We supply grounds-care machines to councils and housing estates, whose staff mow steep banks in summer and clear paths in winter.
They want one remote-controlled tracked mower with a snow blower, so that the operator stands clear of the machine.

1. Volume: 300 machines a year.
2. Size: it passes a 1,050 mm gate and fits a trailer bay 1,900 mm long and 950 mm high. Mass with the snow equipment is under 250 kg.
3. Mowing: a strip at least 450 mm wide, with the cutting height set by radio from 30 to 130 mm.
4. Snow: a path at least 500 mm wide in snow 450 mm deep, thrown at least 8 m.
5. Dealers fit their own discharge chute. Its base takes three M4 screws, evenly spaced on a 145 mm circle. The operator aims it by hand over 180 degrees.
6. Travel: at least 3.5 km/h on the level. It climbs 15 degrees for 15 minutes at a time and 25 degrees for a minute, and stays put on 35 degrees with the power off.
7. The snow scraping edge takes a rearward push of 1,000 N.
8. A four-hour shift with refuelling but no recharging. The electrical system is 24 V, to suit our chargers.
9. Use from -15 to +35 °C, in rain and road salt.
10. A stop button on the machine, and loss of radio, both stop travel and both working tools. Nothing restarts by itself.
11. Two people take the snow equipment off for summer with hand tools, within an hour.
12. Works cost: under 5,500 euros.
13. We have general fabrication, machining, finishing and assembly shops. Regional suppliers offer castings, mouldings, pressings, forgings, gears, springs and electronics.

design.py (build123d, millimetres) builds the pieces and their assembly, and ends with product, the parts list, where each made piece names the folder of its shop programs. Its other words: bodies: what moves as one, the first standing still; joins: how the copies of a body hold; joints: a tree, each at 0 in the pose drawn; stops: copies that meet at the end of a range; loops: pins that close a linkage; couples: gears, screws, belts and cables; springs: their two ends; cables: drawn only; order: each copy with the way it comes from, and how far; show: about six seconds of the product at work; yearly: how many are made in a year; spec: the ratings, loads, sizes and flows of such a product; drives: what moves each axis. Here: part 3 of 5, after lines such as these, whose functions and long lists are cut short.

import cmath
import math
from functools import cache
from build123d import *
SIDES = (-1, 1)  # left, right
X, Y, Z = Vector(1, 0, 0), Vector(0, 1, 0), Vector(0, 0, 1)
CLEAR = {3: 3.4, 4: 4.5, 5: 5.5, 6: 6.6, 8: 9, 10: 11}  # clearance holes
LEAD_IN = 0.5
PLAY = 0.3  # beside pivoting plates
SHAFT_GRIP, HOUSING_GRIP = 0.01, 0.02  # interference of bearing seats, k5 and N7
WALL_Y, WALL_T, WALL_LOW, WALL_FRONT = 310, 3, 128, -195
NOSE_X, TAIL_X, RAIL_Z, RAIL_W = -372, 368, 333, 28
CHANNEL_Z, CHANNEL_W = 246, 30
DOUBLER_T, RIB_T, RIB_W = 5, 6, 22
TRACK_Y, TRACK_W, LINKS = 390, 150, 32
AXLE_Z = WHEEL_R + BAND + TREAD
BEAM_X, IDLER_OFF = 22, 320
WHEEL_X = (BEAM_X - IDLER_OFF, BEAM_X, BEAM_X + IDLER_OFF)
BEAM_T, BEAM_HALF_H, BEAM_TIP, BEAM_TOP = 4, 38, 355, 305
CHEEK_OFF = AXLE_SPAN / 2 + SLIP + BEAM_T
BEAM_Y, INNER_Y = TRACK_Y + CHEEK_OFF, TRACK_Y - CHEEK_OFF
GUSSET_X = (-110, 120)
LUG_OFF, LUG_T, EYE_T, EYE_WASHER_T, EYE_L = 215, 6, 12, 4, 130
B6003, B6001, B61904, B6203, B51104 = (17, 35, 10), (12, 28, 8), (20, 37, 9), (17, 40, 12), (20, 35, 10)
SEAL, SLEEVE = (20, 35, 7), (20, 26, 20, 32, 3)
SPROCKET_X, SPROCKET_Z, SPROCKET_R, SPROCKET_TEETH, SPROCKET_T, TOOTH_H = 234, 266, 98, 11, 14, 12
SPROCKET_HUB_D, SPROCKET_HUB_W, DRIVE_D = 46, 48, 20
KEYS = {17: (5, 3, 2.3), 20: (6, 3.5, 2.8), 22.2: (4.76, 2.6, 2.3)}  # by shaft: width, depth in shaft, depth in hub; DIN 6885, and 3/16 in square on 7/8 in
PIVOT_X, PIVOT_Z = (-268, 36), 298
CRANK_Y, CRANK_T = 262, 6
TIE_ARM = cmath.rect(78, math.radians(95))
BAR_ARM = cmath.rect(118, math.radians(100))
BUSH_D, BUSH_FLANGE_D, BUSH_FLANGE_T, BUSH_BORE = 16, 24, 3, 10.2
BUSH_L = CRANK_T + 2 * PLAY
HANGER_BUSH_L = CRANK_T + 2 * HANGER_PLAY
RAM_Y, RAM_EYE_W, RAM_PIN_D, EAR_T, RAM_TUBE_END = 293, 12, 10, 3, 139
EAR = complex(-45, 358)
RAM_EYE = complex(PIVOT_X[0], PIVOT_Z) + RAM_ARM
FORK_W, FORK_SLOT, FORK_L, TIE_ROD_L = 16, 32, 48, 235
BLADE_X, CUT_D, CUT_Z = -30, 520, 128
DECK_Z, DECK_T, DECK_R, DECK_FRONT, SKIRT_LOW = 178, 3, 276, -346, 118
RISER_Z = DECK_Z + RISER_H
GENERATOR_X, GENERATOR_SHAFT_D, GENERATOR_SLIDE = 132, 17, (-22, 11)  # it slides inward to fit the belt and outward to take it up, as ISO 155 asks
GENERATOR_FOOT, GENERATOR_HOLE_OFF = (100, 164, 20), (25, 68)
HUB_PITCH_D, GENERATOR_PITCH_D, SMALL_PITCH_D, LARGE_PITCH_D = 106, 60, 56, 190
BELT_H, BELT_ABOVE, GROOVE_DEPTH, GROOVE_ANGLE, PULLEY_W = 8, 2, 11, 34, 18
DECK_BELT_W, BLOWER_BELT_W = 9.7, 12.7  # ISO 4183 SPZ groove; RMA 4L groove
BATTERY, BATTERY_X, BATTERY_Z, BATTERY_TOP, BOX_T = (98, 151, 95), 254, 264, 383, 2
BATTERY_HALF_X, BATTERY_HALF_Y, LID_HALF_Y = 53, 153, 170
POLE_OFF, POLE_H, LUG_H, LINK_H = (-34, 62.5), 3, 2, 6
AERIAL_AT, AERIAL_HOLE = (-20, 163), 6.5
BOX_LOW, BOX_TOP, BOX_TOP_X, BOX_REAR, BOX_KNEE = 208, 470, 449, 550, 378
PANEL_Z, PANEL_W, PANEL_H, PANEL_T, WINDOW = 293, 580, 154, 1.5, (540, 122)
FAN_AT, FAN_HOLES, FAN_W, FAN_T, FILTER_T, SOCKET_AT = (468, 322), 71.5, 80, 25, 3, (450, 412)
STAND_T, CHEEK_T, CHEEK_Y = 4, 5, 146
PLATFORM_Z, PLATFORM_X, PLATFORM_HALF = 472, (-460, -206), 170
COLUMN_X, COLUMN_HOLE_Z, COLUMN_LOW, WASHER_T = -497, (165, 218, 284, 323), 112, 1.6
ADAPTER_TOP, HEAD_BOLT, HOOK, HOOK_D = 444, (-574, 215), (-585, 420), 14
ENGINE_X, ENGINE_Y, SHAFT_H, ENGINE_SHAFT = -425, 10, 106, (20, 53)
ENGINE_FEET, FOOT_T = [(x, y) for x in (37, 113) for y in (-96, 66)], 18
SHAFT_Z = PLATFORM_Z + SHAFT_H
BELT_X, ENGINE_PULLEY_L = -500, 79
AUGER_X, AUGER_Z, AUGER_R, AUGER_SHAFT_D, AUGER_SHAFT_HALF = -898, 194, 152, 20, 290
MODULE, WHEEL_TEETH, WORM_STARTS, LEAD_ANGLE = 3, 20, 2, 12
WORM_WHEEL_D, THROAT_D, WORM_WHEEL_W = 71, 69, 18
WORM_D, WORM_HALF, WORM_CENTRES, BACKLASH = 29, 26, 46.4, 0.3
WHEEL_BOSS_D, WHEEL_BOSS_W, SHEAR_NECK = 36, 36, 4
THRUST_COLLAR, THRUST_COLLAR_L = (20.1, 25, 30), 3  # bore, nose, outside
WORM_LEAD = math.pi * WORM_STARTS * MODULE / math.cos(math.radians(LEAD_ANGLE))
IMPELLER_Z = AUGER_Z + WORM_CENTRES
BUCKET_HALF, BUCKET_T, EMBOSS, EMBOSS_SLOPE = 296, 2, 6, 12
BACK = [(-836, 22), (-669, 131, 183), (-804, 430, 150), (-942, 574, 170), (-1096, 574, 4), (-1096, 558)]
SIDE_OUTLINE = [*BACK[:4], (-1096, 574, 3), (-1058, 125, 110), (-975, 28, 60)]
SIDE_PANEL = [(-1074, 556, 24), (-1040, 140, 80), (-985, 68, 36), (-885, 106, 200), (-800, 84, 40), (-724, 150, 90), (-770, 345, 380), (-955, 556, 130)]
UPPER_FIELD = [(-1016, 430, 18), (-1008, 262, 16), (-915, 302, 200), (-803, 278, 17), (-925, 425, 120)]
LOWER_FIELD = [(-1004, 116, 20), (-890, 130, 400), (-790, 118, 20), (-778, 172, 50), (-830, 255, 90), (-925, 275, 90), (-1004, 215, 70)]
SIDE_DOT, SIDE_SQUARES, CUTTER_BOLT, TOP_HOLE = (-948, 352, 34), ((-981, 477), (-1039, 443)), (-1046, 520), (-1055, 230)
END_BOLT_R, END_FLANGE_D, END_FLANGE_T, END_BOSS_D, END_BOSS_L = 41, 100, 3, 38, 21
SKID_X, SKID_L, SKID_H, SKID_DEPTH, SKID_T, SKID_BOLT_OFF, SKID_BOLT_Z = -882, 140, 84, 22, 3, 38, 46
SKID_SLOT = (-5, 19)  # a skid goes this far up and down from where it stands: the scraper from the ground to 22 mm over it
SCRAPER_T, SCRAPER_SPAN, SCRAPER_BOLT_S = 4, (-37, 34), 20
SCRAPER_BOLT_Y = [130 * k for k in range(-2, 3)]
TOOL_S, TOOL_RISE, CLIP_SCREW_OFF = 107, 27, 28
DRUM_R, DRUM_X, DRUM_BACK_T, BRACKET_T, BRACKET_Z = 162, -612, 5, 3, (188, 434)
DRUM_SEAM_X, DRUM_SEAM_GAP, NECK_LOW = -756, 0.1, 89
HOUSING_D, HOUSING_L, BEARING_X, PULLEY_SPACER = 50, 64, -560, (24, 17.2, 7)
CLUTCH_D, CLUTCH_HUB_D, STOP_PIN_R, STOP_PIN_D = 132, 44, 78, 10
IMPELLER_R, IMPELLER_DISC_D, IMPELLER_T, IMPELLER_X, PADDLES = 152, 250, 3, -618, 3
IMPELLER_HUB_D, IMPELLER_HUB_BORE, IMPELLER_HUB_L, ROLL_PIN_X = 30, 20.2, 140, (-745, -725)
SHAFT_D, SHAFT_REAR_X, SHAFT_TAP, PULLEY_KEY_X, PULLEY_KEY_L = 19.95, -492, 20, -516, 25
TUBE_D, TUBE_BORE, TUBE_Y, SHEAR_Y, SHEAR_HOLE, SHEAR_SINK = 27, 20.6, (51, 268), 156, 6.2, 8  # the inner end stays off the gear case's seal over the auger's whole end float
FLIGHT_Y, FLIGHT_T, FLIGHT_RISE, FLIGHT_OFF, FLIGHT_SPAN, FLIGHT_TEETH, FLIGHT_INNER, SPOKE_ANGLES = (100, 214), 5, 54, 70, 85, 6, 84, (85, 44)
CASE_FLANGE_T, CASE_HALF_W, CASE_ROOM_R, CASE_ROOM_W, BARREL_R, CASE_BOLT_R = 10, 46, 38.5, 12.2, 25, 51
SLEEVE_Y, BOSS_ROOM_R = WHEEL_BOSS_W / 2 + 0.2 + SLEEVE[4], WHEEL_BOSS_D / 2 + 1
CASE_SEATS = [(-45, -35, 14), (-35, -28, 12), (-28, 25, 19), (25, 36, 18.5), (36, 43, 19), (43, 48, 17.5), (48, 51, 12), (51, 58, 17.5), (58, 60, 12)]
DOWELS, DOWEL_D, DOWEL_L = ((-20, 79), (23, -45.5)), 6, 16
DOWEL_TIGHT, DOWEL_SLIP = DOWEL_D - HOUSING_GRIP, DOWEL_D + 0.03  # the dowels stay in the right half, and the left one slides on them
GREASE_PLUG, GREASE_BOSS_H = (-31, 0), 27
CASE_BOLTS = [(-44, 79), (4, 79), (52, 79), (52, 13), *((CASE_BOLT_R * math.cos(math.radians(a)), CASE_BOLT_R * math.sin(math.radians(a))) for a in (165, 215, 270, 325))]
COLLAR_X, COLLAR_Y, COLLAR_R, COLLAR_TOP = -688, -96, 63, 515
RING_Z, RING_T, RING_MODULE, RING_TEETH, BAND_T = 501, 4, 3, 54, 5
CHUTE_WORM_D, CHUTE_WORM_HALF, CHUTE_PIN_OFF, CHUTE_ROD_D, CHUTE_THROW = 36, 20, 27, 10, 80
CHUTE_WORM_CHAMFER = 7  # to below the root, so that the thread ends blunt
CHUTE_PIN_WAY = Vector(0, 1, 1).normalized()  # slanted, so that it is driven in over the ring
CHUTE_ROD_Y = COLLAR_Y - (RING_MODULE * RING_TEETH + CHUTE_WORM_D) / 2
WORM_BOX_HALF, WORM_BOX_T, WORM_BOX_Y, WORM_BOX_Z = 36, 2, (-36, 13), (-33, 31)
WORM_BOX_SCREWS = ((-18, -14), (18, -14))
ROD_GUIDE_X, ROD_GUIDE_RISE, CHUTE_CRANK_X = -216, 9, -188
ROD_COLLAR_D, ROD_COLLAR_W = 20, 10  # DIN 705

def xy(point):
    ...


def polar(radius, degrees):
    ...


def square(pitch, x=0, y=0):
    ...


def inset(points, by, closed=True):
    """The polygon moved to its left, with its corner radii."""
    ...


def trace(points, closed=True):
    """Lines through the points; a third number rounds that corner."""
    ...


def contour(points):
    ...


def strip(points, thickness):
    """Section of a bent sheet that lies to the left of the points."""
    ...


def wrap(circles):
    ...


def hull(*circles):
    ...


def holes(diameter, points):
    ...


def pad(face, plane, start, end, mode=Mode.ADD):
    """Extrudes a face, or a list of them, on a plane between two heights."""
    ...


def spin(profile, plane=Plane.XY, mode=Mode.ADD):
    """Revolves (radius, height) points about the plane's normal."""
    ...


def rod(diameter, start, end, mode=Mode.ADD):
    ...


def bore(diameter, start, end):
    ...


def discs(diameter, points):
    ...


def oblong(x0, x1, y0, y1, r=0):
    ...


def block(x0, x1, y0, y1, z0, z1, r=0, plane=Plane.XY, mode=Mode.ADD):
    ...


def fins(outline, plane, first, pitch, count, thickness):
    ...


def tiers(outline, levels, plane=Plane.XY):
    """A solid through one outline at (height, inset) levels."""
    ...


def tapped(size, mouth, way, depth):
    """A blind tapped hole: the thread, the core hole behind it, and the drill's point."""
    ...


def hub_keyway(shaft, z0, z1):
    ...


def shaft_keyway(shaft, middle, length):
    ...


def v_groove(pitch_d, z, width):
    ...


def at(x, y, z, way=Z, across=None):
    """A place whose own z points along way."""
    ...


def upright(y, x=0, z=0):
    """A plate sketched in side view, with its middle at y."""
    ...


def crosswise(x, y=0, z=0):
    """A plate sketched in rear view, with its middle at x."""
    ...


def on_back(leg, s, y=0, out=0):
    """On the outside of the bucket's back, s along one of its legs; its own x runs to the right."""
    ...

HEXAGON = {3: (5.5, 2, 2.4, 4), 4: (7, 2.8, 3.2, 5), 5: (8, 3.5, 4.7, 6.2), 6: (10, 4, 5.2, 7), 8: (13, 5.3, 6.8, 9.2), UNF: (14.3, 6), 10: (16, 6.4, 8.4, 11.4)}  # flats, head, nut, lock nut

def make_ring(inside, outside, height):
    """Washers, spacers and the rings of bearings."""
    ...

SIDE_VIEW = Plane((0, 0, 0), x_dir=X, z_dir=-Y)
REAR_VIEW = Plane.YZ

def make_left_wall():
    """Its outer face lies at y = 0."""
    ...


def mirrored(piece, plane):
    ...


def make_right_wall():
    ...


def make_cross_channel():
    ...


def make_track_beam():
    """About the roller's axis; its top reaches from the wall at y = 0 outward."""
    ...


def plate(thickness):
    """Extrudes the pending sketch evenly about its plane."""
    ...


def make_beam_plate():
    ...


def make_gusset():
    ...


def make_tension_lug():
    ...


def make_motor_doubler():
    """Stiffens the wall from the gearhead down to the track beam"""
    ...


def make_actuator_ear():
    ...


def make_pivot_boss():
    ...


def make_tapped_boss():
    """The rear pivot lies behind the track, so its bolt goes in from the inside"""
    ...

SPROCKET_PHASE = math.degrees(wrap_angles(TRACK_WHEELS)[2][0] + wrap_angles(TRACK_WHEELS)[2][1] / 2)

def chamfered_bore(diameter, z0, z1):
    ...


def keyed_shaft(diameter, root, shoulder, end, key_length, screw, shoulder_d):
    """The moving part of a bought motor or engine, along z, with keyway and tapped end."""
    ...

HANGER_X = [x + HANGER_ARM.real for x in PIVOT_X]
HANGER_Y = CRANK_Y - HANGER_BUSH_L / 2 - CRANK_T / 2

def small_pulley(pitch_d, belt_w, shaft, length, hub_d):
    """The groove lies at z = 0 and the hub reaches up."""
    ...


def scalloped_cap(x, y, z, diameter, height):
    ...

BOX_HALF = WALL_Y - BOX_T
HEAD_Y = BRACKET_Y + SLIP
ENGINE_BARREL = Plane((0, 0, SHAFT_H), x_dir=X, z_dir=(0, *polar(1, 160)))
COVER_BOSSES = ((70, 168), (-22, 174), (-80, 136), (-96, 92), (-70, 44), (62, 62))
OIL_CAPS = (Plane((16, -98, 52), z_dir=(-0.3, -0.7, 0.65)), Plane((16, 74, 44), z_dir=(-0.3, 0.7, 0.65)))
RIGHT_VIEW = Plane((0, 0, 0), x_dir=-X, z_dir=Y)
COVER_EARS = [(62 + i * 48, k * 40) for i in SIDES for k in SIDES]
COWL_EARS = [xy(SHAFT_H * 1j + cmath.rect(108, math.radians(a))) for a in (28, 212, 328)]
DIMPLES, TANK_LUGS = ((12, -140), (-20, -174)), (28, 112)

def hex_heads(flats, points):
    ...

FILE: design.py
@cache
def make_engine_block():
    """Crankcase with its ribbed cover, drain plugs and low-oil switch; finned cylinder and head; carburettor."""
    case = [(48, FOOT_T - 2), (48, 40), (80, 62, 16), (80, 182, 22), (-30, 186, 30), (-104, 128, 30), (-104, 62, 20), (-78, 40), (-78, FOOT_T - 2)]
    with BuildPart() as part:
        block(18, 132, -112, 82, 0, FOOT_T, 6)
        pad(contour(case), REAR_VIEW, 18, 135)
        add(tiers([(62, 4, 8), (76, 70, 20), (76, 178, 20), (-28, 182, 28), (-100, 126, 28), (-100, 64, 18), (-72, 4, 8)], ((4, 6), (9, 0), (18, 0)), REAR_VIEW))
        spin([(0, 0), (24, 0), (24, 3), (31, 3), (31, -2), (38, -2), (42, 6), (0, 6)], REAR_VIEW.shift_origin((0, 0, SHAFT_H)))
        pad(discs(22, COVER_BOSSES), REAR_VIEW, 5, 40)
        pad([hull((*a, 2.5), (*b, 2.5)) for a, b in (*zip(COVER_BOSSES, COVER_BOSSES[1:4]), (COVER_BOSSES[2], (-38, 120)))], REAR_VIEW, 2, 10)
        pad(hex_heads(12, COVER_BOSSES), REAR_VIEW, -1, 6)
        drains = [(-78, 10), (72, 10)]
        pad(discs(18, drains), REAR_VIEW, 7, 142)
        pad(hex_heads(12, drains), REAR_VIEW, 0, 149)
        block(-124, -82, 140, 176, 78, 98, 4, RIGHT_VIEW)
        block(-58, -44, 128, 144, 78, 83, 2, RIGHT_VIEW)
        pad(hex_heads(17, [(-93, 104)]), RIGHT_VIEW, 78, 92)
        pad(discs(17, square(65, 0, SHAFT_H)), REAR_VIEW, -1, 8)
        pad(discs(7, square(65, 0, SHAFT_H)), REAR_VIEW, -2, 12, Mode.SUBTRACT)
        fins(oblong(24, 130, 76, 84), Plane.XY, 88, 30, 3, 5)
        block(20, 108, -40, 40, 60, 215, 14, ENGINE_BARREL)
        for plane in OIL_CAPS:
            spin([(0, -20), (15, -20), (15, 12), (0, 12)], plane)
        rod(13, (75, -118, 9), (75, 88, 9))
        pad([contour(oblong(x, x + 14, 30, 76, 3)) for x in TANK_LUGS], Plane.XY, 178, 222)
        block(112, 150, -190, -130, 130, 190, 8)
        for plane in OIL_CAPS:
            spin([(0, 12), (15.5, 12), (15.5, 34), (0, 34)], plane, Mode.SUBTRACT)
        bore(25.1, (-2, 0, SHAFT_H), (60, 0, SHAFT_H))
        pad(discs(CLEAR[8], ENGINE_FEET), Plane.XY, 0, FOOT_T, Mode.SUBTRACT)
        pad(discs(24, ENGINE_FEET), Plane.XY, FOOT_T, FOOT_T + 26, Mode.SUBTRACT)
        fins(oblong(6, 120, -54, 54, 16), ENGINE_BARREL, 104, 10, 9, 3)
    return part.part


@cache
def make_engine_valve_cover():
    with BuildPart() as part:
        add(tiers(oblong(8, 116, -46, 46, 24), ((215, 0), (218, 0), (218.5, 7), (240, 10), (247, 18)), ENGINE_BARREL))
        pad(discs(15, COVER_EARS), ENGINE_BARREL, 215, 219)
        add(make_engine_block(), mode=Mode.SUBTRACT)
    return part.part


@cache
def make_engine_tank():
    with BuildPart() as part:
        add(tiers(oblong(-4, 208, -58, 118, 30), ((222, 20), (232, 8), (268, 2), (268.5, -5), (271.5, -5), (272, 2), (324, 9), (333, 14), (337, 26))))
        add(tiers(oblong(106, 190, -40, 22, 18), ((332, 0), (340, 5))))
        scalloped_cap(62, 34, 335, 78, 26)
        spin([(0, 335), (22, 335), (22, 343), (18, 346), (0, 346)], Plane((160, -9, 0)))
    return part.part


@cache
def make_engine_silencer():
    """Under its slotted guard, with the outlet's deflector and the cylinder's shield."""
    with BuildPart() as part:
        add(tiers(oblong(-58, 62, -214, -78, 12), ((240, 3), (244, 0), (318, 0), (335, 12), (338, 24))))
        for spot in DIMPLES:
            spin([(0, 334), (8, 334), (16, 339), (0, 339)], Plane(spot), Mode.SUBTRACT)
        block(24, 56, -236, -208, 256, 298, 6)
        block(36, 57, -233, -217, 259, 295, mode=Mode.SUBTRACT)
        pad(contour([(-112, 242), (-122, 116, 6), (-168, 120, 20), (-210, 146, 8), (-204, 242)]), REAR_VIEW, 2, 6)
        pad([contour(oblong(y, y + 44, z, z + 6, 2.5)) for y in (-196, -140) for z in range(251, 304, 13)], REAR_VIEW, -59, -54, Mode.SUBTRACT)
        pad([*(contour(oblong(-59, -48, y, y + 5)) for y in range(-192, -100, 11)), *(contour(oblong(x, x + 5, y, y + 11)) for x in range(-39, 40, 11) for y in (-215, -88))], Plane.XY, 321, 338, Mode.SUBTRACT)
    return part.part


@cache
def make_engine_air_cleaner():
    lid = [(134, -220), (214, -220), (236, -198), (236, -106), (214, -84), (134, -84), (112, -106), (112, -198)]
    with BuildPart() as part:
        add(tiers(lid, ((262, 6), (270, -2), (275, -2), (276, 1), (322, 3), (336, 16))))
        add(tiers(oblong(150, 228, -214, -110, 12), ((165, 12), (262, 0))))
        block(213, 231, -206, -186, 168, 204, 3)
        rod(14, (174, -152, 335), (174, -152, 346))
        block(158, 190, -154, -150, 342, 353, 1.5)
        add(make_engine_block(), mode=Mode.SUBTRACT)
    return part.part


@cache
def make_engine_cowl():
    """Fan cowl, recoil starter and its ribbed mitten grip."""
    fan = REAR_VIEW.shift_origin((0, 0, SHAFT_H))
    with BuildPart() as part:
        pad(hull((0, SHAFT_H + 6, 102), (-105, 150, 55)), REAR_VIEW, 135, 200)
        spin([(0, 200), (100, 200), (96, 222, 8), (84, 224), (78, 258, 10), (0, 258)], fan)
        pad([hull((y, z, 8), (0.8 * y, SHAFT_H + 0.8 * (z - SHAFT_H), 12)) for y, z in COWL_EARS], REAR_VIEW, 194, 200)
        pad(discs(13, [polar(62, 22.5 * k) for k in range(16)]), fan, 252, 259, Mode.SUBTRACT)
        grip = [(238, 175, 12), (290, 150, 14), (306, 290, 14), (272, 300, 14), (248, 215, 10)]
        pad(contour(grip), SIDE_VIEW, -92, -72)
        pad(contour(inset([(*p[:2], 0) for p in grip], 13)), SIDE_VIEW, -92, -72, Mode.SUBTRACT)
        pad([contour(oblong(x - 16, x + 4, z, z + 4)) for x, z in ((293 + 1.6 * k, 176 + 14 * k) for k in range(8))], SIDE_VIEW, -92, -89, Mode.SUBTRACT)
        rod(22, (230, 50, 150), (248, 82, 186))
        add([make_engine_block(), make_engine_air_cleaner()], mode=Mode.SUBTRACT)
    return part.part


@cache
def make_engine_plug_lead():
    side = REAR_VIEW.offset(126)
    with BuildPart() as part:
        with BuildSketch(Plane((126, -190, 180), z_dir=-Y)):
            Circle(3.5)
        sweep(path=side * trace([(-190, 180), (-244, 180, 14), (-244, 246, 24), (-200, 246, 10), (-200, 262)], False))
        rod(16, (126, -190, 180), (126, -228, 180))
    return part.part


@cache
def make_engine_switch():
    with BuildPart() as part:
        rod(34, (172, 85, 150), (172, 106, 150))
        block(160, 184, 106, 114, 146, 154)
        add(make_engine_cowl(), mode=Mode.SUBTRACT)
    return part.part


@cache
def make_oil_cap():
    with BuildPart() as part:
        spin([(0, 12), (15, 12), (15, 19), (13, 21), (0, 21)])
        block(-11, 11, -2.5, 2.5, 21, 32, 2)
    return part.part


ENGINE_SHOULDER = ENGINE_X - BELT_X + PULLEY_W / 2 - ENGINE_PULLEY_L


@cache
def make_engine_shaft():
    return keyed_shaft(ENGINE_SHAFT[0], -59.9, ENGINE_SHOULDER, ENGINE_SHAFT[1], 40, 8, 25)


@cache
def make_engine_pulley():
    return small_pulley(SMALL_PITCH_D, BLOWER_BELT_W, ENGINE_SHAFT[0], ENGINE_PULLEY_L, 32)


# ---------------------------------------------------------------- bucket; its pieces are built about the auger's axis

ABOUT_AUGER = Pos(-AUGER_X, -AUGER_Z)
DRUM_AXIS = Plane((0, 0, WORM_CENTRES), x_dir=-Z, z_dir=X)
DRUM_INNER = DRUM_R - BUCKET_T
COLLAR_AXIS = Plane((COLLAR_X - AUGER_X, COLLAR_Y, WORM_CENTRES), x_dir=Y, z_dir=Z)
COLLAR_INNER = COLLAR_R - BUCKET_T


def sheet_from(skin, thickness):
    """A sheet with edges square to its skin."""
    return Solid.thicken(Shell(skin.faces()), thickness)


def barrel_skin(radius, plane, start, end):
    return Solid.make_cylinder(radius, end - start, plane.offset(start)).faces().filter_by(GeomType.CYLINDER)[0]


@cache
def bucket_skin():
    skin = Shell.extrude(SIDE_VIEW.offset(-BUCKET_HALF) * (ABOUT_AUGER * trace(BACK, False)), (0, -2 * BUCKET_HALF, 0))
    return skin.cut(Solid.make_cylinder(DRUM_INNER - 0.5, 400, DRUM_AXIS))


@cache
def make_bucket_back():
    about = Pos(-AUGER_X, 0, -AUGER_Z)
    with BuildPart() as part:
        add(sheet_from(bucket_skin(), BUCKET_T))
        for size, places in ((CLEAR[8], [on_back(0, SCRAPER_BOLT_S, y) for y in SCRAPER_BOLT_Y]), (CLEAR[6], [on_back(2, TOOL_S, s * CLIP_SCREW_OFF) for s in SIDES]),
                             (12, [at(TOP_HOLE[0], s * TOP_HOLE[1], BACK[4][1]) for s in SIDES])):
            for place in places:
                add(Solid.make_cylinder(size / 2, 2 * BUCKET_T, Plane(about * place).offset(-1.5 * BUCKET_T)), mode=Mode.SUBTRACT)
    return part.part


def drum_barrel(rear, *cutters):
    """The drum's inner skin from the bucket's back to an x."""
    bucket = Solid.extrude(SIDE_VIEW.offset(-BUCKET_HALF) * (Pos(0.15) * ABOUT_AUGER * contour(SIDE_OUTLINE)), (0, -2 * BUCKET_HALF, 0))
    return barrel_skin(DRUM_INNER, DRUM_AXIS, 0, rear - AUGER_X).cut(bucket, *cutters)


@cache
def drum_skin():
    neck = Solid.make_box(DRUM_SEAM_X - AUGER_X, 2 * DRUM_R, DRUM_R, Plane((0, -DRUM_R, WORM_CENTRES)))
    return drum_barrel(DRUM_X, neck, Solid.make_cylinder(COLLAR_INNER - 2, 300, COLLAR_AXIS))


@cache
def neck_skin():
    below = Solid.make_box(2 * DRUM_R, 2 * DRUM_R, DRUM_R + NECK_LOW, Plane((0, -DRUM_R, WORM_CENTRES - DRUM_R)))
    return drum_barrel(DRUM_SEAM_X - DRUM_SEAM_GAP, below)

@cache
def make_drum_neck():
    """The crescent between the drum and the bucket's leaning back; the weld fills its tips."""
    with BuildPart() as part:
        add(sheet_from(neck_skin(), BUCKET_T))
    return part.part


@cache
def make_drum():
    with BuildPart() as part:
        add(sheet_from(drum_skin(), BUCKET_T))
    return part.part


@cache
def collar_skin():
    drum = Solid.make_cylinder(DRUM_R + 0.05, 400, Plane((0, 0, WORM_CENTRES + 0.45), x_dir=-Z, z_dir=X))
    return barrel_skin(COLLAR_INNER, COLLAR_AXIS, 0, COLLAR_TOP - IMPELLER_Z).cut(drum)


@cache
def make_collar():
    with BuildPart() as part:
        add(sheet_from(collar_skin(), BUCKET_T))
    return part.part


def side_relief(drop=0):
    """All that lies under the outer face of a bucket side, or under its inner face if drop is its thickness."""
    lean = drop * math.tan(math.atan2(EMBOSS, EMBOSS_SLOPE) / 2)
    x, y, r = SIDE_DOT
    with BuildPart() as part:
        add(tiers(SIDE_PANEL, ((0, lean), (EMBOSS, lean + EMBOSS_SLOPE))))
        for field in (UPPER_FIELD, LOWER_FIELD):
            add(tiers(field, ((EMBOSS, -lean), (0, EMBOSS_SLOPE - lean))), mode=Mode.SUBTRACT)
        spin([(0, 0), (r - lean, 0), (r - lean - 10, 5), (0, 5)], Plane((x, y, 0)))
        block(-1160, -660, -40, 640, -40, 0)
    return Pos(-AUGER_X, -AUGER_Z, BUCKET_T - drop) * part.part.solid()


END_BOLTS = [polar(END_BOLT_R, a) for a in (90, 210, 330)]
CUTTER_HOLE = (CUTTER_BOLT[0] - AUGER_X, CUTTER_BOLT[1] - AUGER_Z)
SIDE_HOLES = [*END_BOLTS, CUTTER_HOLE, *((SKID_X + s * SKID_BOLT_OFF - AUGER_X, SKID_BOLT_Z - AUGER_Z) for s in SIDES)]


@cache
def make_left_bucket_side():
    with BuildPart() as part:
        with BuildSketch():
            add(ABOUT_AUGER * contour(SIDE_OUTLINE))
            holes(CLEAR[8], SIDE_HOLES)
            with Locations(*[(x - AUGER_X, z - AUGER_Z) for x, z in SIDE_SQUARES]):
                RectangleRounded(9, 9, 0.5, mode=Mode.SUBTRACT)
        extrude(amount=20, both=True)
        add(side_relief(), mode=Mode.INTERSECT)
        add(side_relief(BUCKET_T), mode=Mode.SUBTRACT)
    return part.part


@cache
def make_right_bucket_side():
    return mirrored(make_left_bucket_side(), Plane.XY)


@cache
def make_drum_back():
    with BuildPart() as part:
        with BuildSketch():
            Circle(DRUM_R)
            add(contour(oblong(-HEAD_Y - BRACKET_T, HEAD_Y + BRACKET_T, COLUMN_LOW - IMPELLER_Z, BRACKET_Z[1] - IMPELLER_Z, 2)))
            holes(HOUSING_D - 5.8, [(0, 0)])
        plate(DRUM_BACK_T)
    return part.part


@cache
def make_head_cheek():
    """About its lower bolt."""
    with BuildPart() as part:
        with BuildSketch():
            add(Pos(-HEAD_BOLT[0], -HEAD_BOLT[1]) * contour(oblong(DRUM_X + DRUM_BACK_T, -556, *BRACKET_Z)))
            holes(CLEAR[10], [(0, 0)])
            holes(HOOK_D + 0.3, [(HOOK[0] - HEAD_BOLT[0], HOOK[1] - HEAD_BOLT[1])])
        plate(BRACKET_T)
    return part.part


@cache
def make_hook_bar():
    with BuildPart() as part:
        Cylinder(HOOK_D / 2, 2 * (HEAD_Y + BRACKET_T))
    return part.part


HOUSING_X = DRUM_X + DRUM_BACK_T


@cache
def make_bearing_housing():
    """Holds the 6203 and its DIN 472 circlip close to the pulley"""
    r, seat, floor = HOUSING_D / 2, B6203[1] / 2, BEARING_X - HOUSING_X
    clip = floor + B6203[2]
    with BuildPart() as part:
        spin([(seat - 2, -2), (r - 3, -2), (r - 3, 0), (r, 0), (r, HOUSING_L - 1), (r - 1, HOUSING_L), (seat + LEAD_IN, HOUSING_L), (seat, HOUSING_L - LEAD_IN), (seat, clip + 1.85), (seat + 1.25, clip + 1.85),
              (seat + 1.25, clip), (seat, clip), (seat, floor), (seat - 2, floor)])
    return part.part


def skid_form(wall, top):
    """The skid's outside, or its inside if wall is its thickness."""
    x, y = SKID_L / 2, SKID_H / 2
    plan = [(-x, -12, 20), (30 - x, -y, 24), (x - 30, -y, 24), (x, -12, 20), (x, 12, 20), (x - 30, y, 24), (30 - x, y, 24), (-x, 12, 20)]
    with BuildPart() as part:
        pad(contour(inset(plan, wall)), Plane.XY, wall, top)
        fillet(part.faces().sort_by(Axis.Z)[0].edges(), 3 * SKID_T - wall)
    return part.part


SKID_TRAVEL, SKID_SLOT_Y = SKID_SLOT[1] - SKID_SLOT[0], SKID_BOLT_Z - SKID_H / 2 + sum(SKID_SLOT) / 2


@cache
def make_skid():
    with BuildPart() as part:
        add(skid_form(0, SKID_DEPTH))
        add(skid_form(SKID_T, SKID_DEPTH), mode=Mode.SUBTRACT)
        with BuildSketch():
            with Locations(*[(s * SKID_BOLT_OFF, SKID_SLOT_Y) for s in SIDES]):
                SlotCenterToCenter(SKID_TRAVEL, CLEAR[8], rotation=90)
        extrude(amount=SKID_T, mode=Mode.SUBTRACT)
    return part.part


@cache
def make_scraper():
    with BuildPart() as part:
        with BuildSketch():
            add(contour(oblong(4 - BUCKET_HALF, BUCKET_HALF - 4, *(s - SCRAPER_BOLT_S for s in SCRAPER_SPAN), 3)))
            holes(CLEAR[8], [(y, 0) for y in SCRAPER_BOLT_Y])
        plate(SCRAPER_T)
    return part.part


@cache
def make_tool():
    """Chute clean-out tool along x: grip, guard, stem and spade."""
    with BuildPart() as part:
        spin([(0, -240), (16, -240, 3), (16, -228), (14, -224), (15, -175, 300), (14, -130), (24, -126), (24, -118), (11, -114), (11, 165), (14, 172), (14, 185), (0, 185)], REAR_VIEW)
        for x in (-220, -212, -204):
            spin(oblong(13.4, 18, x, x + 2), REAR_VIEW, Mode.SUBTRACT)
        bore(8, (-240, 0, 0), (-225, 0, 0))
        block(-14, 14, -14, 14, -46, 46, 5, REAR_VIEW)
        pad(contour([(172, -14), (200, -38, 10), (296, -38, 4), (296, 38, 4), (200, 38, 10), (172, 14)]), Plane.XY, -6, 10)
        pad(contour([(186, 10), (298, -4), (298, 10)]), SIDE_VIEW, -40, 40, Mode.SUBTRACT)
        pad(contour([(190, -10), (204, -33), (298, -33), (298, 33), (204, 33), (190, 10)]), Plane.XY, -2, 10, Mode.SUBTRACT)
    return part.part


@cache
def make_tool_clip():
    with BuildPart() as part:
        block(-62, 62, -15, 15, 0, 4, 5)
        for s in SIDES:
            with BuildSketch(REAR_VIEW.offset(s * 54)):
                add(contour([(-15, 2), (15, 2), (8, 14), (14, TOOL_RISE - 4), (14, TOOL_RISE + 11), (-14, TOOL_RISE + 11), (-14, TOOL_RISE - 4), (-8, 14)]))
                holes(22, [(0, TOOL_RISE)])
                add(contour([(-10.4, TOOL_RISE), (10.4, TOOL_RISE), (10.4, TOOL_RISE + 5), (13, TOOL_RISE + 11), (-13, TOOL_RISE + 11), (-10.4, TOOL_RISE + 5)]), mode=Mode.SUBTRACT)
            plate(12)
            bore(CLEAR[6], (s * CLIP_SCREW_OFF, 0, 0), (s * CLIP_SCREW_OFF, 0, 4))
    return part.part


# ---------------------------------------------------------------- worm gear, impeller and augers

def tooth_gap(module, teeth):
    """One involute gap, centred on +x, in the plane of the wheel."""
    pitch, angle = module * teeth / 2, math.radians(20)
    base, root, tip = pitch * math.cos(angle), pitch - 1.25 * module, pitch + 1.2 * module
    involute = lambda a: math.tan(a) - a
    flank = lambda r, s: polar(r, s * math.degrees((math.pi / teeth + BACKLASH / pitch) / 2 - involute(angle) + involute(math.acos(min(base / r, 1)))))
    low = max(base, root + 0.3 * module)
    edges = [Edge.make_line(flank(tip, -1), flank(tip, 1))]
    foot = [polar(root, s * 0.7 * math.degrees(math.atan2(*flank(low, 1)[::-1]))) for s in SIDES]
    for s, end in zip(SIDES, foot):
        points = [flank(low + (tip - low) * f, s) for f in (0, 0.12, 0.3, 0.65, 1)]
        edges += [Edge.make_three_point_arc(*points[:3]), Edge.make_three_point_arc(*points[2:]), Edge.make_line(points[0], end)]
    face = Face(Wire([*edges, Edge.make_line(*foot)]))
    return face if face.normal_at().Z > 0 else -face


def worm_groove(pitch_d, module, pitch):
    """The groove's section as (radius, height) points."""
    flank = math.tan(math.radians(20))
    return [(pitch_d / 2 + depth * module, s * (pitch / 4 + BACKLASH / 4 + depth * module * flank)) for depth, s in ((-1.25, -1), (1.2, -1), (1.2, 1), (-1.25, 1))]


def cut_worm(pitch_d, module, lead, starts, half, left):
    """A groove passes through +x at z = 0."""
    turn = Solid.sweep(Plane.XZ * contour(worm_groove(pitch_d, module, lead / starts)), Wire([Edge.make_helix(lead, lead, pitch_d / 2, lefthand=left)]), is_frenet=True)
    reach = math.ceil(half / lead + 0.3)
    for k in range(-reach, reach):
        for start in range(starts):
            add(Pos(0, 0, k * lead) * Rot(0, 0, 360 * start / starts) * turn, mode=Mode.SUBTRACT)


WORM_FRONT = CASE_SEATS[0][0] + 1
WORM_REAR, WORM_SHOULDER = SHAFT_REAR_X - AUGER_X, BEARING_X - AUGER_X
THRUST_COLLAR_X = WORM_HALF + B61904[2]
THRUST_X = THRUST_COLLAR_X + THRUST_COLLAR_L
CENTRE_D = 9
CENTRE_DEPTH = CENTRE_D / 2 / math.tan(math.radians(30))
JOURNAL_END = THRUST_X + B51104[2] / 2
WORM_JOURNALS = [(bearing[0] + SHAFT_GRIP) / 2 for bearing in (B6001, B61904, B6203)]


@cache
def worm_blank():
    """Behind its journal the shaft is eased, so that the bearings pass the seal's track without touching it."""
    tip, (nose, journal, seat), shoulder, r = WORM_D / 2 + MODULE, WORM_JOURNALS, WORM_FRONT + B6001[2], SHAFT_D / 2
    end, seat_end = seat - 0.025, WORM_SHOULDER + B6203[2]
    with BuildPart() as part:
        spin([(0, WORM_FRONT), (nose - LEAD_IN, WORM_FRONT), (nose, WORM_FRONT + LEAD_IN), (nose, shoulder), (8, shoulder), (8, -WORM_HALF), (tip - 2, -WORM_HALF), (tip, 2 - WORM_HALF), (tip, WORM_HALF - 4),
              (journal + 2.3, WORM_HALF), (journal, WORM_HALF), (journal, JOURNAL_END), (r, JOURNAL_END + 1), (r, WORM_SHOULDER - 1), (r - 0.3, WORM_SHOULDER), (seat, WORM_SHOULDER),
              (seat, seat_end - 0.5), (end, seat_end), (end, WORM_REAR - 1), (end - 1, WORM_REAR), (0, WORM_REAR)])
        tapped(8, (0, 0, WORM_REAR), -Z, SHAFT_TAP)
        spin([(0, WORM_REAR), (CENTRE_D / 2, WORM_REAR), (0, WORM_REAR - CENTRE_DEPTH)], mode=Mode.SUBTRACT)
    return part.part


@cache
def make_worm():
    """One shaft from the gear case to the clutch. Two starts, left hand, so that the augers turn down at the front"""
    with BuildPart() as part:
        add(worm_blank())
        cut_worm(WORM_D, MODULE, WORM_LEAD, WORM_STARTS, WORM_HALF, True)
        shaft_keyway(B6203[0], PULLEY_KEY_X - AUGER_X, PULLEY_KEY_L)
        for x in ROLL_PIN_X:
            bore(6, (-WORM_D, 0, x - AUGER_X), (WORM_D, 0, x - AUGER_X))
    return part.part


@cache
def make_thrust_collar():
    """Passes the worm's thrust from the 61904's inner ring to the 51104"""
    inside, nose, r = (d / 2 for d in THRUST_COLLAR)
    with BuildPart() as part:
        spin([(inside, 0), (nose, 0), (nose, 1), (r, 1), (r, THRUST_COLLAR_L), (inside, THRUST_COLLAR_L)])
    return part.part


THROAT_R, WHEEL_PITCH_R = WORM_CENTRES - THROAT_D / 2, WORM_LEAD * WHEEL_TEETH / WORM_STARTS / math.tau


@cache
def worm_wheel_blank():
    half, boss, r = WORM_WHEEL_W / 2, WHEEL_BOSS_W / 2, WHEEL_BOSS_D / 2
    side = [(0, boss), (r - LEAD_IN, boss), (r, boss - LEAD_IN), (r, half), (WORM_WHEEL_D / 2, half)]
    with BuildPart() as part:
        spin([*side, *((a, -z) for a, z in side[::-1])])
        chamfered_bore(AUGER_SHAFT_D, -boss, boss)
        Torus(WORM_CENTRES, THROAT_R, mode=Mode.SUBTRACT)
    return part.part


def mesh_point(depth, z, side):
    """The point of the wheel, in its plane at z, that one flank of the worm touches so far from the worm's axis."""
    radius, rise, flank = math.hypot(depth, z), WORM_LEAD / math.tau, math.tan(math.radians(20))
    along = side * ((WORM_LEAD / WORM_STARTS + BACKLASH) / 4 - (radius - WORM_D / 2) * flank) - rise * math.atan2(z, depth)
    slope = side * flank * depth / radius - rise * z / radius ** 2
    x = WORM_CENTRES - depth
    y = (WHEEL_PITCH_R - x) / slope
    return complex(x, y) * cmath.rect(1, (along - y) / WHEEL_PITCH_R)


def gap_section(z):
    """The gap at +x that the worm's thread rolls out in the wheel's plane at z: a flank, the round root, the other flank, and its mouth."""
    tip, flanks = math.sqrt((WORM_D / 2 + MODULE) ** 2 - z ** 2), []
    for side in SIDES:
        last = tip
        while abs(mesh_point(last, z, side)) < WORM_WHEEL_D / 2 + 0.5:
            last -= 0.001
        flanks.append([mesh_point(tip + (last - tip) * k / 6, z, side) for k in range(7)])
    (a, *_, a_top), (b, *_, b_top) = flanks
    spots = lambda *points: [(*xy(p), z) for p in points]
    return [Edge.make_spline(spots(*flanks[0][::-1])), Edge.make_three_point_arc(*spots(a, (a + b) / 2 + 0.4j * (b - a), b)), Edge.make_spline(spots(*flanks[1])),
            Edge.make_three_point_arc(*spots(b_top, WORM_WHEEL_D / 2 + 3, a_top))]


@cache
def make_worm_wheel():
    """A tooth stands at +x. The throat wraps the worm, so that the flanks touch along a line"""
    gap = Solid.make_loft([Wire(gap_section((WORM_WHEEL_W / 2 + 0.3) * k / 3)) for k in range(-3, 4)])
    with BuildPart() as part:
        add(worm_wheel_blank())
        add([Rot(0, 0, 360 * (k + 0.5) / WHEEL_TEETH) * gap for k in range(WHEEL_TEETH)], mode=Mode.SUBTRACT)
        hub_keyway(AUGER_SHAFT_D, -WHEEL_BOSS_W / 2, WHEEL_BOSS_W / 2)
    return part.part


WORM_AXIS = Plane((0, WORM_CENTRES, 0), x_dir=Y, z_dir=X)


def case_casting(stock=0):
    """Flange, worm barrel and dome, drafted from the joint at z = 0."""
    flange = [(0, 0, CASE_BOLT_R + 8), (*CASE_BOLTS[3], 8), (*CASE_BOLTS[2], 8), (*CASE_BOLTS[0], 8)]
    with BuildPart() as part:
        spin([(0, -52), (BARREL_R - 4, -51, 3), (BARREL_R, -44, 8), (BARREL_R, 56, 2), (BARREL_R - 2, 59.4, 1), (0, 60)], WORM_AXIS)
        block(-80, 80, -80, 100, -40, 0, mode=Mode.SUBTRACT)
        add(Solid.make_loft([Pos(0, 0, z) * wrap([(x, y, r - z * 0.03) for x, y, r in flange]) for z in (-stock, CASE_FLANGE_T)], ruled=True))
        spin([(0, 5), (48, 5), (48, CASE_FLANGE_T), (43.8, CASE_FLANGE_T, 2), (43, 17, 5), (25, 28, 4), (24, CASE_HALF_W + stock), (0, CASE_HALF_W + stock)])
        spin([(0, CASE_FLANGE_T), (8.5, CASE_FLANGE_T), (8, GREASE_BOSS_H, 1.5), (0, GREASE_BOSS_H)], Plane(GREASE_PLUG))
    return part.part


def case_half(hole, dowel_hole):
    with BuildPart() as part:
        add(case_casting())
        spin([(0, 0), (CASE_ROOM_R, 0), (CASE_ROOM_R, CASE_ROOM_W), (BOSS_ROOM_R, CASE_ROOM_W), (BOSS_ROOM_R, SLEEVE_Y), (SLEEVE[1] / 2, SLEEVE_Y),
              (SLEEVE[1] / 2, CASE_HALF_W - SEAL[2]), (SEAL[1] / 2, CASE_HALF_W - SEAL[2]), (SEAL[1] / 2, CASE_HALF_W), (0, CASE_HALF_W)], mode=Mode.SUBTRACT)
        spin([(0, CASE_SEATS[0][0]), *((r, x) for a, b, r in CASE_SEATS for x in (a, b)), (CASE_SEATS[-1][2], 62), (0, 62)], WORM_AXIS, Mode.SUBTRACT)
        for x, y in CASE_BOLTS:
            bore(hole, (x, y, 0), (x, y, CASE_FLANGE_T))
        pad(discs(dowel_hole, DOWELS), Plane.XY, 0, CASE_FLANGE_T, Mode.SUBTRACT)
        bore(8, GREASE_PLUG, (*GREASE_PLUG, GREASE_BOSS_H))
    return part.part


@cache
def make_left_case():
    return case_half(CLEAR[6], DOWEL_SLIP)


@cache
def make_right_case():
    return mirrored(case_half(6, DOWEL_TIGHT), Plane.XY)


@cache
def make_dowel():
    r, half = (DOWEL_D + SHAFT_GRIP) / 2, DOWEL_L / 2
    with BuildPart() as part:
        spin([(0, -half), (r - 0.3, -half), (r, 1.2 - half), (r, half - 1.2), (r - 0.3, half), (0, half)])
    return part.part


@cache
def auger_shaft_blank():
    r, half = AUGER_SHAFT_D / 2, AUGER_SHAFT_HALF
    with BuildPart() as part:
        spin([(0, -half), (r - 1, -half), (r, 3 - half), (r, half - 3), (r - 1, half), (0, half)])
    return part.part


@cache
def make_auger_shaft():
    """Its ends are tapered and its cross holes countersunk, so that the seals' lips pass unharmed"""
    r = AUGER_SHAFT_D / 2
    with BuildPart() as part:
        add(auger_shaft_blank())
        shaft_keyway(AUGER_SHAFT_D, 0, WHEEL_BOSS_W + KEYS[AUGER_SHAFT_D][0])
        sink = r - (SHEAR_SINK - SHEAR_HOLE) / 2
        for s in SIDES:
            spin([(0, -r), (SHEAR_SINK / 2, -r), (SHEAR_HOLE / 2, -sink), (SHEAR_HOLE / 2, sink), (SHEAR_SINK / 2, r), (0, r)], Plane((0, 0, s * SHEAR_Y), z_dir=X), Mode.SUBTRACT)
    return part.part


@cache
def make_auger_tube():
    """About its shear bolt."""
    with BuildPart() as part:
        rod(TUBE_D, (0, 0, TUBE_Y[0] - SHEAR_Y), (0, 0, TUBE_Y[1] - SHEAR_Y))
        Hole(TUBE_BORE / 2)
        bore(SHEAR_HOLE, (-TUBE_D, 0, 0), (TUBE_D, 0, 0))
    return part.part


def flight_outline():
    """Seen along the shaft: a toothed ribbon on one spoke."""
    step, (root, rim) = 2 * FLIGHT_SPAN / FLIGHT_TEETH, SPOKE_ANGLES
    with BuildSketch() as sketch:
        with BuildLine():
            for k in range(FLIGHT_TEETH):
                a = k * step - FLIGHT_SPAN
                ThreePointArc(polar(AUGER_R - 20, a), polar(AUGER_R - 6, a + 0.5 * step), polar(AUGER_R, a + 1.06 * step))
                Line(polar(AUGER_R, a + 1.06 * step), polar(AUGER_R - 20, a + step))
            for s in SIDES:
                Line(polar(AUGER_R - 20, s * FLIGHT_SPAN), polar(FLIGHT_INNER, s * FLIGHT_SPAN))
                ThreePointArc(polar(FLIGHT_INNER, s * FLIGHT_SPAN), polar(FLIGHT_INNER, s * 60), polar(FLIGHT_INNER, s * rim))
                Line(polar(FLIGHT_INNER, s * rim), polar(TUBE_D / 2, s * root))
            ThreePointArc(polar(TUBE_D / 2, -root), (TUBE_D / 2, 0), polar(TUBE_D / 2, root))
        make_face()
    return sketch.face()


def helicoid(low, high):
    """A slice of the screw face that the flights are pressed to, from low to high, square to it."""
    lean = lambda r: math.hypot(1, FLIGHT_RISE / r)
    radii, span = (55, 75, 105, 150, 260), 80
    edges = [Edge.make_spline([(r, 0, z * lean(r)) for r in radii]) for z in (low, high)]
    section = Face(Wire([*edges, *(Edge.make_line(edges[0] @ u, edges[1] @ u) for u in (0, 1))]))
    rise = FLIGHT_RISE * math.radians(span)
    slab = Solid.sweep(section, Wire([Edge.make_helix(math.tau * FLIGHT_RISE, 2 * rise, 150)]), is_frenet=True)
    return Pos(-FLIGHT_OFF, 0, -rise) * Rot(0, 0, -span) * slab


@cache
def make_left_flight():
    with BuildPart() as part:
        pad(flight_outline(), Plane.XY, -100, 100)
        add(helicoid(-FLIGHT_T / 2, FLIGHT_T / 2), mode=Mode.INTERSECT)
    return part.part


@cache
def make_right_flight():
    return mirrored(make_left_flight(), Plane.XY)


@cache
def make_end_flange():
    with BuildPart() as part:
        with BuildSketch():
            Circle(END_FLANGE_D / 2)
            holes(CLEAR[8], END_BOLTS)
            holes(END_BOSS_D - 5.8, [(0, 0)])
        plate(END_FLANGE_T)
    return part.part


@cache
def make_end_boss():
    r, seat = END_BOSS_D / 2, SLEEVE[1] / 2
    with BuildPart() as part:
        spin([(seat, -2), (r - 3, -2), (r - 3, 0), (r, 0), (r, END_BOSS_L - 1), (r - 1, END_BOSS_L), (seat + LEAD_IN, END_BOSS_L), (seat, END_BOSS_L - LEAD_IN)])
    return part.part


@cache
def make_impeller_hub():
    with BuildPart() as part:
        rod(IMPELLER_HUB_D, (0, 0, 0), (0, 0, -IMPELLER_HUB_L))
        Hole(IMPELLER_HUB_BORE / 2)
        for x in ROLL_PIN_X:
            bore(6, (-IMPELLER_HUB_D, 0, x - IMPELLER_X), (IMPELLER_HUB_D, 0, x - IMPELLER_X))
    return part.part


@cache
def make_impeller_disc():
    return make_ring(IMPELLER_HUB_D + 0.2, IMPELLER_DISC_D, IMPELLER_T)


@cache
def make_paddle():
    """Stands on the disc at z = 0; its lip scoops forward"""
    t, flat, root = IMPELLER_T, 76, IMPELLER_HUB_D / 2
    lip = polar(28, 45)
    with BuildPart() as part:
        pad(strip([(t / 2, 0), (t / 2, flat, t), (t / 2 + lip[0], flat + lip[1])], t), REAR_VIEW, 70, IMPELLER_R - 2)
        pad(contour([(root, 0), (70, 0), (70, flat - 4), (root, 40)]), SIDE_VIEW, -t / 2, t / 2)
    return part.part


LARGE_NOSE = BEARING_X + B6203[2] + PULLEY_SPACER[2] - BELT_X


@cache
def make_pulley_spacer():
    """Lets the end bolt clamp the 6203's inner ring"""
    outside, inside, length = PULLEY_SPACER
    return make_ring(inside, outside, length)


COIL_SPAN = (LARGE_NOSE + 2, LARGE_NOSE + 21)


@cache
def make_clutch_hub():
    """The clutch's parts lie about its belt groove. This one is keyed to the shaft and carries the rotor"""
    r, half = CLUTCH_HUB_D / 2, PULLEY_W / 2
    with BuildPart() as part:
        spin([(0, LARGE_NOSE), (r + 3, LARGE_NOSE), (r + 3, COIL_SPAN[0] - 0.1), (r, COIL_SPAN[0] - 0.1), (r, COIL_SPAN[1] + 0.1), (r + 3, COIL_SPAN[1] + 0.1), (r + 3, COIL_SPAN[1] + 1),
              (CLUTCH_D / 2, COIL_SPAN[1] + 1), (CLUTCH_D / 2, -half - 4), (r, -half - 4), (r, half), (0, half)])
        chamfered_bore(B6203[0], LARGE_NOSE, half)
        hub_keyway(B6203[0], LARGE_NOSE, half)
    return part.part


@cache
def make_clutch_coil():
    """Rides on the hub's bearing; the fork toward +x keeps it from turning"""
    with BuildPart() as part:
        spin(oblong(CLUTCH_HUB_D / 2 + 0.05, CLUTCH_D / 2, *COIL_SPAN))
        block(CLUTCH_D / 2 - 10, STOP_PIN_R + 12, -16, 16, COIL_SPAN[0], COIL_SPAN[0] + 3, 4)
        pad(hull((STOP_PIN_R, 0, STOP_PIN_D / 2 + 0.2), (STOP_PIN_R + 15, 0, STOP_PIN_D / 2 + 0.2)), Plane.XY, *COIL_SPAN, Mode.SUBTRACT)
    return part.part


@cache
def make_large_pulley():
    """Runs free on the clutch's hub until the coil draws its armature to the rotor; drawn engaged"""
    r, rim, half = CLUTCH_HUB_D / 2, LARGE_PITCH_D / 2 + BELT_ABOVE, PULLEY_W / 2
    inner = rim - GROOVE_DEPTH - 3
    with BuildPart() as part:
        spin([(r, -half - 4), (CLUTCH_D / 2, -half - 4), (CLUTCH_D / 2, -half), (rim, -half), *v_groove(LARGE_PITCH_D, 0, BLOWER_BELT_W), (rim, half), (inner, half), (inner, 3 - half, 3),
              (r + 14, 3 - half, 3), (r + 14, half - 1), (r, half - 1)])
    return part.part


STOP_PIN_L = BELT_X + COIL_SPAN[0] + 8 - HOUSING_X


@cache
def make_clutch_stop():
    """Stands in the fork of the clutch's coil"""
    with BuildPart() as part:
        rod(STOP_PIN_D, (0, 0, 0), (0, 0, STOP_PIN_L))
    return part.part


# ---------------------------------------------------------------- chute drive

RING_BORE, BAND_BORE = 2 * COLLAR_R + 0.8, 2 * COLLAR_R + 0.4
RING_SCREWS = [polar(72.5, a) for a in (60, 180, 300)]
BAND_Z = RING_Z + RING_T / 2 + PLAY


@cache
def make_collar_flange():
    return make_ring(2 * COLLAR_R + 0.3, 2 * COLLAR_R + 24, RING_T)


@cache
def make_chute_ring():
    """The turntable that a chute is screwed to; its teeth span half a turn from +x and some 25 degrees more at each end"""
    with BuildPart() as part:
        with BuildSketch():
            Circle(RING_MODULE * (RING_TEETH / 2 + 1))
            holes(RING_BORE, [(0, 0)])
            holes(4, RING_SCREWS)
            with PolarLocations(0, RING_TEETH // 2 + 8, -3.5 * 360 / RING_TEETH, 360 / RING_TEETH * (RING_TEETH // 2 + 8)):
                add(tooth_gap(RING_MODULE, RING_TEETH), mode=Mode.SUBTRACT)
        plate(RING_T)
    return part.part


@cache
def make_collar_band():
    """Keeps the chute ring down."""
    height = COLLAR_TOP - BAND_Z
    with BuildPart() as part:
        add(make_ring(BAND_BORE, 2 * (COLLAR_R + BAND_T), height))
        for k in range(3):
            bore(5, (0, 0, height / 2), (*polar(2 * COLLAR_R, 120 * k), height / 2))
    return part.part


WORM_BOX_INNER = WORM_BOX_HALF - WORM_BOX_T


@cache
def chute_worm_blank():
    tip, end = CHUTE_WORM_D / 2 + RING_MODULE, WORM_BOX_INNER - PLAY
    half = [(CHUTE_ROD_D / 2 + 0.05, end), (10 - LEAD_IN, end), (10, end - LEAD_IN), (10, CHUTE_WORM_HALF),
            (tip - CHUTE_WORM_CHAMFER, CHUTE_WORM_HALF), (tip, CHUTE_WORM_HALF - CHUTE_WORM_CHAMFER)]
    with BuildPart() as part:
        spin([*half, *((r, -z) for r, z in half[::-1])])
    return part.part


@cache
def make_chute_worm():
    with BuildPart() as part:
        add(chute_worm_blank())
        cut_worm(CHUTE_WORM_D, RING_MODULE, math.pi * RING_MODULE, 1, CHUTE_WORM_HALF, False)
        bore(3, *(Vector(s * CHUTE_WORM_D * CHUTE_PIN_WAY.Y, s * CHUTE_WORM_D * CHUTE_PIN_WAY.Z, CHUTE_PIN_OFF) for s in SIDES))
    return part.part


CHUTE_ROD_TIP, CHUTE_BEND_R, CHUTE_GRIP = -WORM_BOX_HALF - 8, 16, 60


@cache
def make_chute_crank():
    """About the worm's middle."""
    elbow = CHUTE_CRANK_X - COLLAR_X
    with BuildPart() as part:
        with BuildSketch(REAR_VIEW.offset(CHUTE_ROD_TIP)):
            Circle(CHUTE_ROD_D / 2)
        sweep(path=trace([(CHUTE_ROD_TIP, 0), (elbow, 0, CHUTE_BEND_R), (elbow, -CHUTE_THROW, CHUTE_BEND_R), (elbow + CHUTE_GRIP, -CHUTE_THROW)], False))
        bore(3, *(X * CHUTE_PIN_OFF + CHUTE_PIN_WAY * s * CHUTE_ROD_D for s in SIDES))
    return part.part


ROD_COLLAR_THREAD = [(d / 2, 0, ROD_COLLAR_W / 2) for d in (ROD_COLLAR_D, CHUTE_ROD_D)]


@cache
def make_rod_collar():
    with BuildPart() as part:
        add(make_ring(CHUTE_ROD_D + 0.1, ROD_COLLAR_D, ROD_COLLAR_W))
        bore(5, ROD_COLLAR_THREAD[0], (0, 0, ROD_COLLAR_W / 2))
    return part.part


@cache
def make_rod_cap():
    """A push-on washer with its dome, on the crank's tip."""
    grip, depth = CHUTE_ROD_D / 2 - 0.02, -CHUTE_ROD_TIP - WORM_BOX_HALF
    with BuildPart() as part:
        spin([(grip, 0), (10, 0), (10, 1.5), (grip + 1, 1.5), (grip + 1, depth + 1, 2), (0, depth + 1), (0, depth), (grip, depth)])
    return part.part


@cache
def make_bolt_cap():
    """Pushed over an M10 head."""
    flats, head = HEXAGON[10][:2]
    with BuildPart() as part:
        spin([(0, 2), (10.5, 2), (13, 6), (13, 20, 8), (0, 20)])
        pad(hex_heads(flats - 0.04, [(0, 0)]), Plane.XY, 2, head, Mode.SUBTRACT)
    return part.part


@cache
def make_worm_box():
    """Open toward the collar; about the worm's middle."""
    (outer, inner), (low, high), half, t = WORM_BOX_Y, WORM_BOX_Z, WORM_BOX_HALF, WORM_BOX_T
    with BuildPart() as part:
        pad(strip([(inner, high), (outer, high, 2 * t), (outer, low, 2 * t), (inner, low)], t), REAR_VIEW, 2 * t - half, half - 2 * t)
        pad(strip([(-half, inner), (-half, outer, 2 * t), (half, outer, 2 * t), (half, inner)], t), Plane.XY, low + 2 * t + 1, high - 2 * t - 1)
        bore(CHUTE_ROD_D + 0.3, (-half, 0, 0), (half, 0, 0))
        for x, y in WORM_BOX_SCREWS:
            bore(CLEAR[4], (x, y, low), (x, y, low + t))
    return part.part


@cache
def make_worm_shelf():
    """About the worm's axis, seen from above."""
    with BuildPart() as part:
        with BuildSketch():
            add(contour(oblong(-WORM_BOX_HALF, WORM_BOX_HALF, WORM_BOX_Y[0] + 8, 42, 3)))
            holes(2 * COLLAR_R, [(0, COLLAR_Y - CHUTE_ROD_Y)])
            holes(CLEAR[4], WORM_BOX_SCREWS)
        extrude(amount=-BRACKET_T)
    return part.part


# ---------------------------------------------------------------- places

WHEELS = [(s, x) for s in SIDES for x in WHEEL_X]
IDLERS = [(s, e) for s in SIDES for e in SIDES]
CHEEKS = [(s * TRACK_Y + f * CHEEK_OFF, f) for s in SIDES for f in SIDES]  # the outer faces of both beams' cheeks, and the way that each looks
TENSIONERS = [(y, f, e) for y, f in CHEEKS for e in SIDES]  # one at each end of each idler's axle
PIVOTS = [(s, x) for s in SIDES for x in PIVOT_X]
HANGERS = [(s, x) for s in SIDES for x in HANGER_X]
TIE_X, TIE_Z = [x + TIE_ARM.real for x in PIVOT_X], PIVOT_Z + TIE_ARM.imag
TIE_PINS = [(s, x) for s in SIDES for x in TIE_X]
BAR_X, BAR_Z = PIVOT_X[0] + BAR_ARM.real, PIVOT_Z + BAR_ARM.imag
RAM_WAY = Vector((RAM_EYE - EAR).real, 0, (RAM_EYE - EAR).imag).normalized()
EAR_OFF = RAM_EYE_W / 2 + PLAY + EAR_T
EAR_GRIP, FORK_GRIP = 2 * EAR_OFF + PLAY, FORK_W + PLAY
BUSH_IN, BUSH_OUT, HANGER_IN = CRANK_Y - BUSH_L / 2, CRANK_Y + HANGER_BUSH_L / 2, HANGER_Y - CRANK_T / 2
HANGER_GRIP = CRANK_T + HANGER_BUSH_L + BUSH_FLANGE_T + 2 * PLAY
DECK, MOWER, GENERATOR = Pos(BLADE_X, 0, DECK_Z), Pos(BLADE_X, 0, RISER_Z), Pos(GENERATOR_X, 0, RISER_Z)
ENGINE, AUGER = Pos(ENGINE_X, ENGINE_Y, PLATFORM_Z), Pos(AUGER_X, 0, AUGER_Z)

CHUTE_WORM = Pos(COLLAR_X, CHUTE_ROD_Y, RING_Z)
ROD_COLLAR = at(ROD_GUIDE_X - STAND_T / 2 - PLAY, CHUTE_ROD_Y, RING_Z, -X, Z)
FLIP = Rot(180, 0, 0)
SIDE_Y = BUCKET_HALF + BUCKET_T
END_Y = BUCKET_HALF - END_FLANGE_T
SPROCKET_END = TRACK_Y + SPROCKET_HUB_W / 2
PULLEY_FACE = BELT_X - PULLEY_W / 2
CELL_X, CELL_Y, CELL_Z = BATTERY_X - BATTERY_HALF_X + BOX_T + BATTERY[0] / 2, BATTERY_HALF_Y - BATTERY[1] / 2, BATTERY_Z + BOX_T
POLE_X, POLE_Z, OUTER_POLE_Y = CELL_X + POLE_OFF[0], CELL_Z + BATTERY[2] + POLE_H, CELL_Y + POLE_OFF[1]
AERIAL = Pos(BATTERY_X + AERIAL_AT[0], AERIAL_AT[1], BATTERY_TOP)
SOCKET = upright(-WALL_Y, *SOCKET_AT)
LINER_REAR, JACK_Z = NOSE_X + CHANNEL_W, RISER_Z + GENERATOR_FOOT[2] / 2
PAN_HEAD_Y, FAN_Y = (-WALL_Y - FILTER_T, WALL_Y), (-BOX_HALF, BOX_HALF - FILTER_T)  # the left fan's filter lies outside its wall, the right one's behind the grille


def sprocket_at(y):
    x, z = polar(1, SPROCKET_PHASE)
    return at(SPROCKET_X, y, SPROCKET_Z, math.copysign(1, y) * Y, Vector(x, 0, z))


def gearmotor_at(s):
    return at(SPROCKET_X, s * WALL_Y, SPROCKET_Z, s * Y, -s * X)


def actuator_at(s):
    return at(EAR.real, s * RAM_Y, EAR.imag, Y, RAM_WAY)


def on_panel(spot, out=0):
    return crosswise(BOX_REAR + PANEL_T + out, spot[0], PANEL_Z + spot[1])


def on_impeller(x, across=Z):
    return at(x, 0, IMPELLER_Z, X, across)


def on_auger(y, way=Y, across=Z):
    return at(AUGER_X, y, AUGER_Z, way, across)


def on_crankshaft(x, way=-X):
    return at(x, ENGINE_Y, SHAFT_Z, way, Z)


if __name__ == "__main__":
    assembly = Compound(children=[
        Pos(0, -WALL_Y, 0) * make_left_wall(),  # Left wall-1
        Pos(0, WALL_Y, 0) * make_right_wall(),  # Right wall-1
        Pos(NOSE_X, 0, CHANNEL_Z) * make_cross_channel(),  # Cross channel-1
        Pos(TAIL_X, 0, CHANNEL_Z) * Rot(0, 0, 180) * make_cross_channel(),  # Cross channel-2
        *[at(BEAM_X, s * WALL_Y, AXLE_Z, Z, s * X) * make_track_beam() for s in SIDES],  # Track beam
        *[upright(s * (INNER_Y + BEAM_T / 2), BEAM_X, AXLE_Z) * make_beam_plate() for s in SIDES],  # Beam plate
        *[at(x, s * WALL_Y, AXLE_Z + BEAM_HALF_H, s * X, s * Y) * make_gusset() for s in SIDES for x in GUSSET_X],  # Gusset
        *[at(BEAM_X + e * LUG_OFF, y, AXLE_Z, f * X, f * Y) * make_tension_lug() for y, f, e in TENSIONERS],  # Tension lug
        *[upright(s * (WALL_Y - WALL_T - DOUBLER_T / 2), SPROCKET_X, SPROCKET_Z) * make_motor_doubler() for s in SIDES],  # Motor doubler
        *[upright(s * (RAM_Y + e * (EAR_OFF - EAR_T / 2)), *xy(EAR)) * make_actuator_ear() for s, e in IDLERS],  # Actuator ear
        *[at(PIVOT_X[0], s * (WALL_Y - WALL_T), PIVOT_Z, -s * Y) * make_pivot_boss() for s in SIDES],  # Pivot boss
        *[at(PIVOT_X[1], s * (WALL_Y - WALL_T), PIVOT_Z, -s * Y) * make_tapped_boss() for s in SIDES],  # Tapped boss
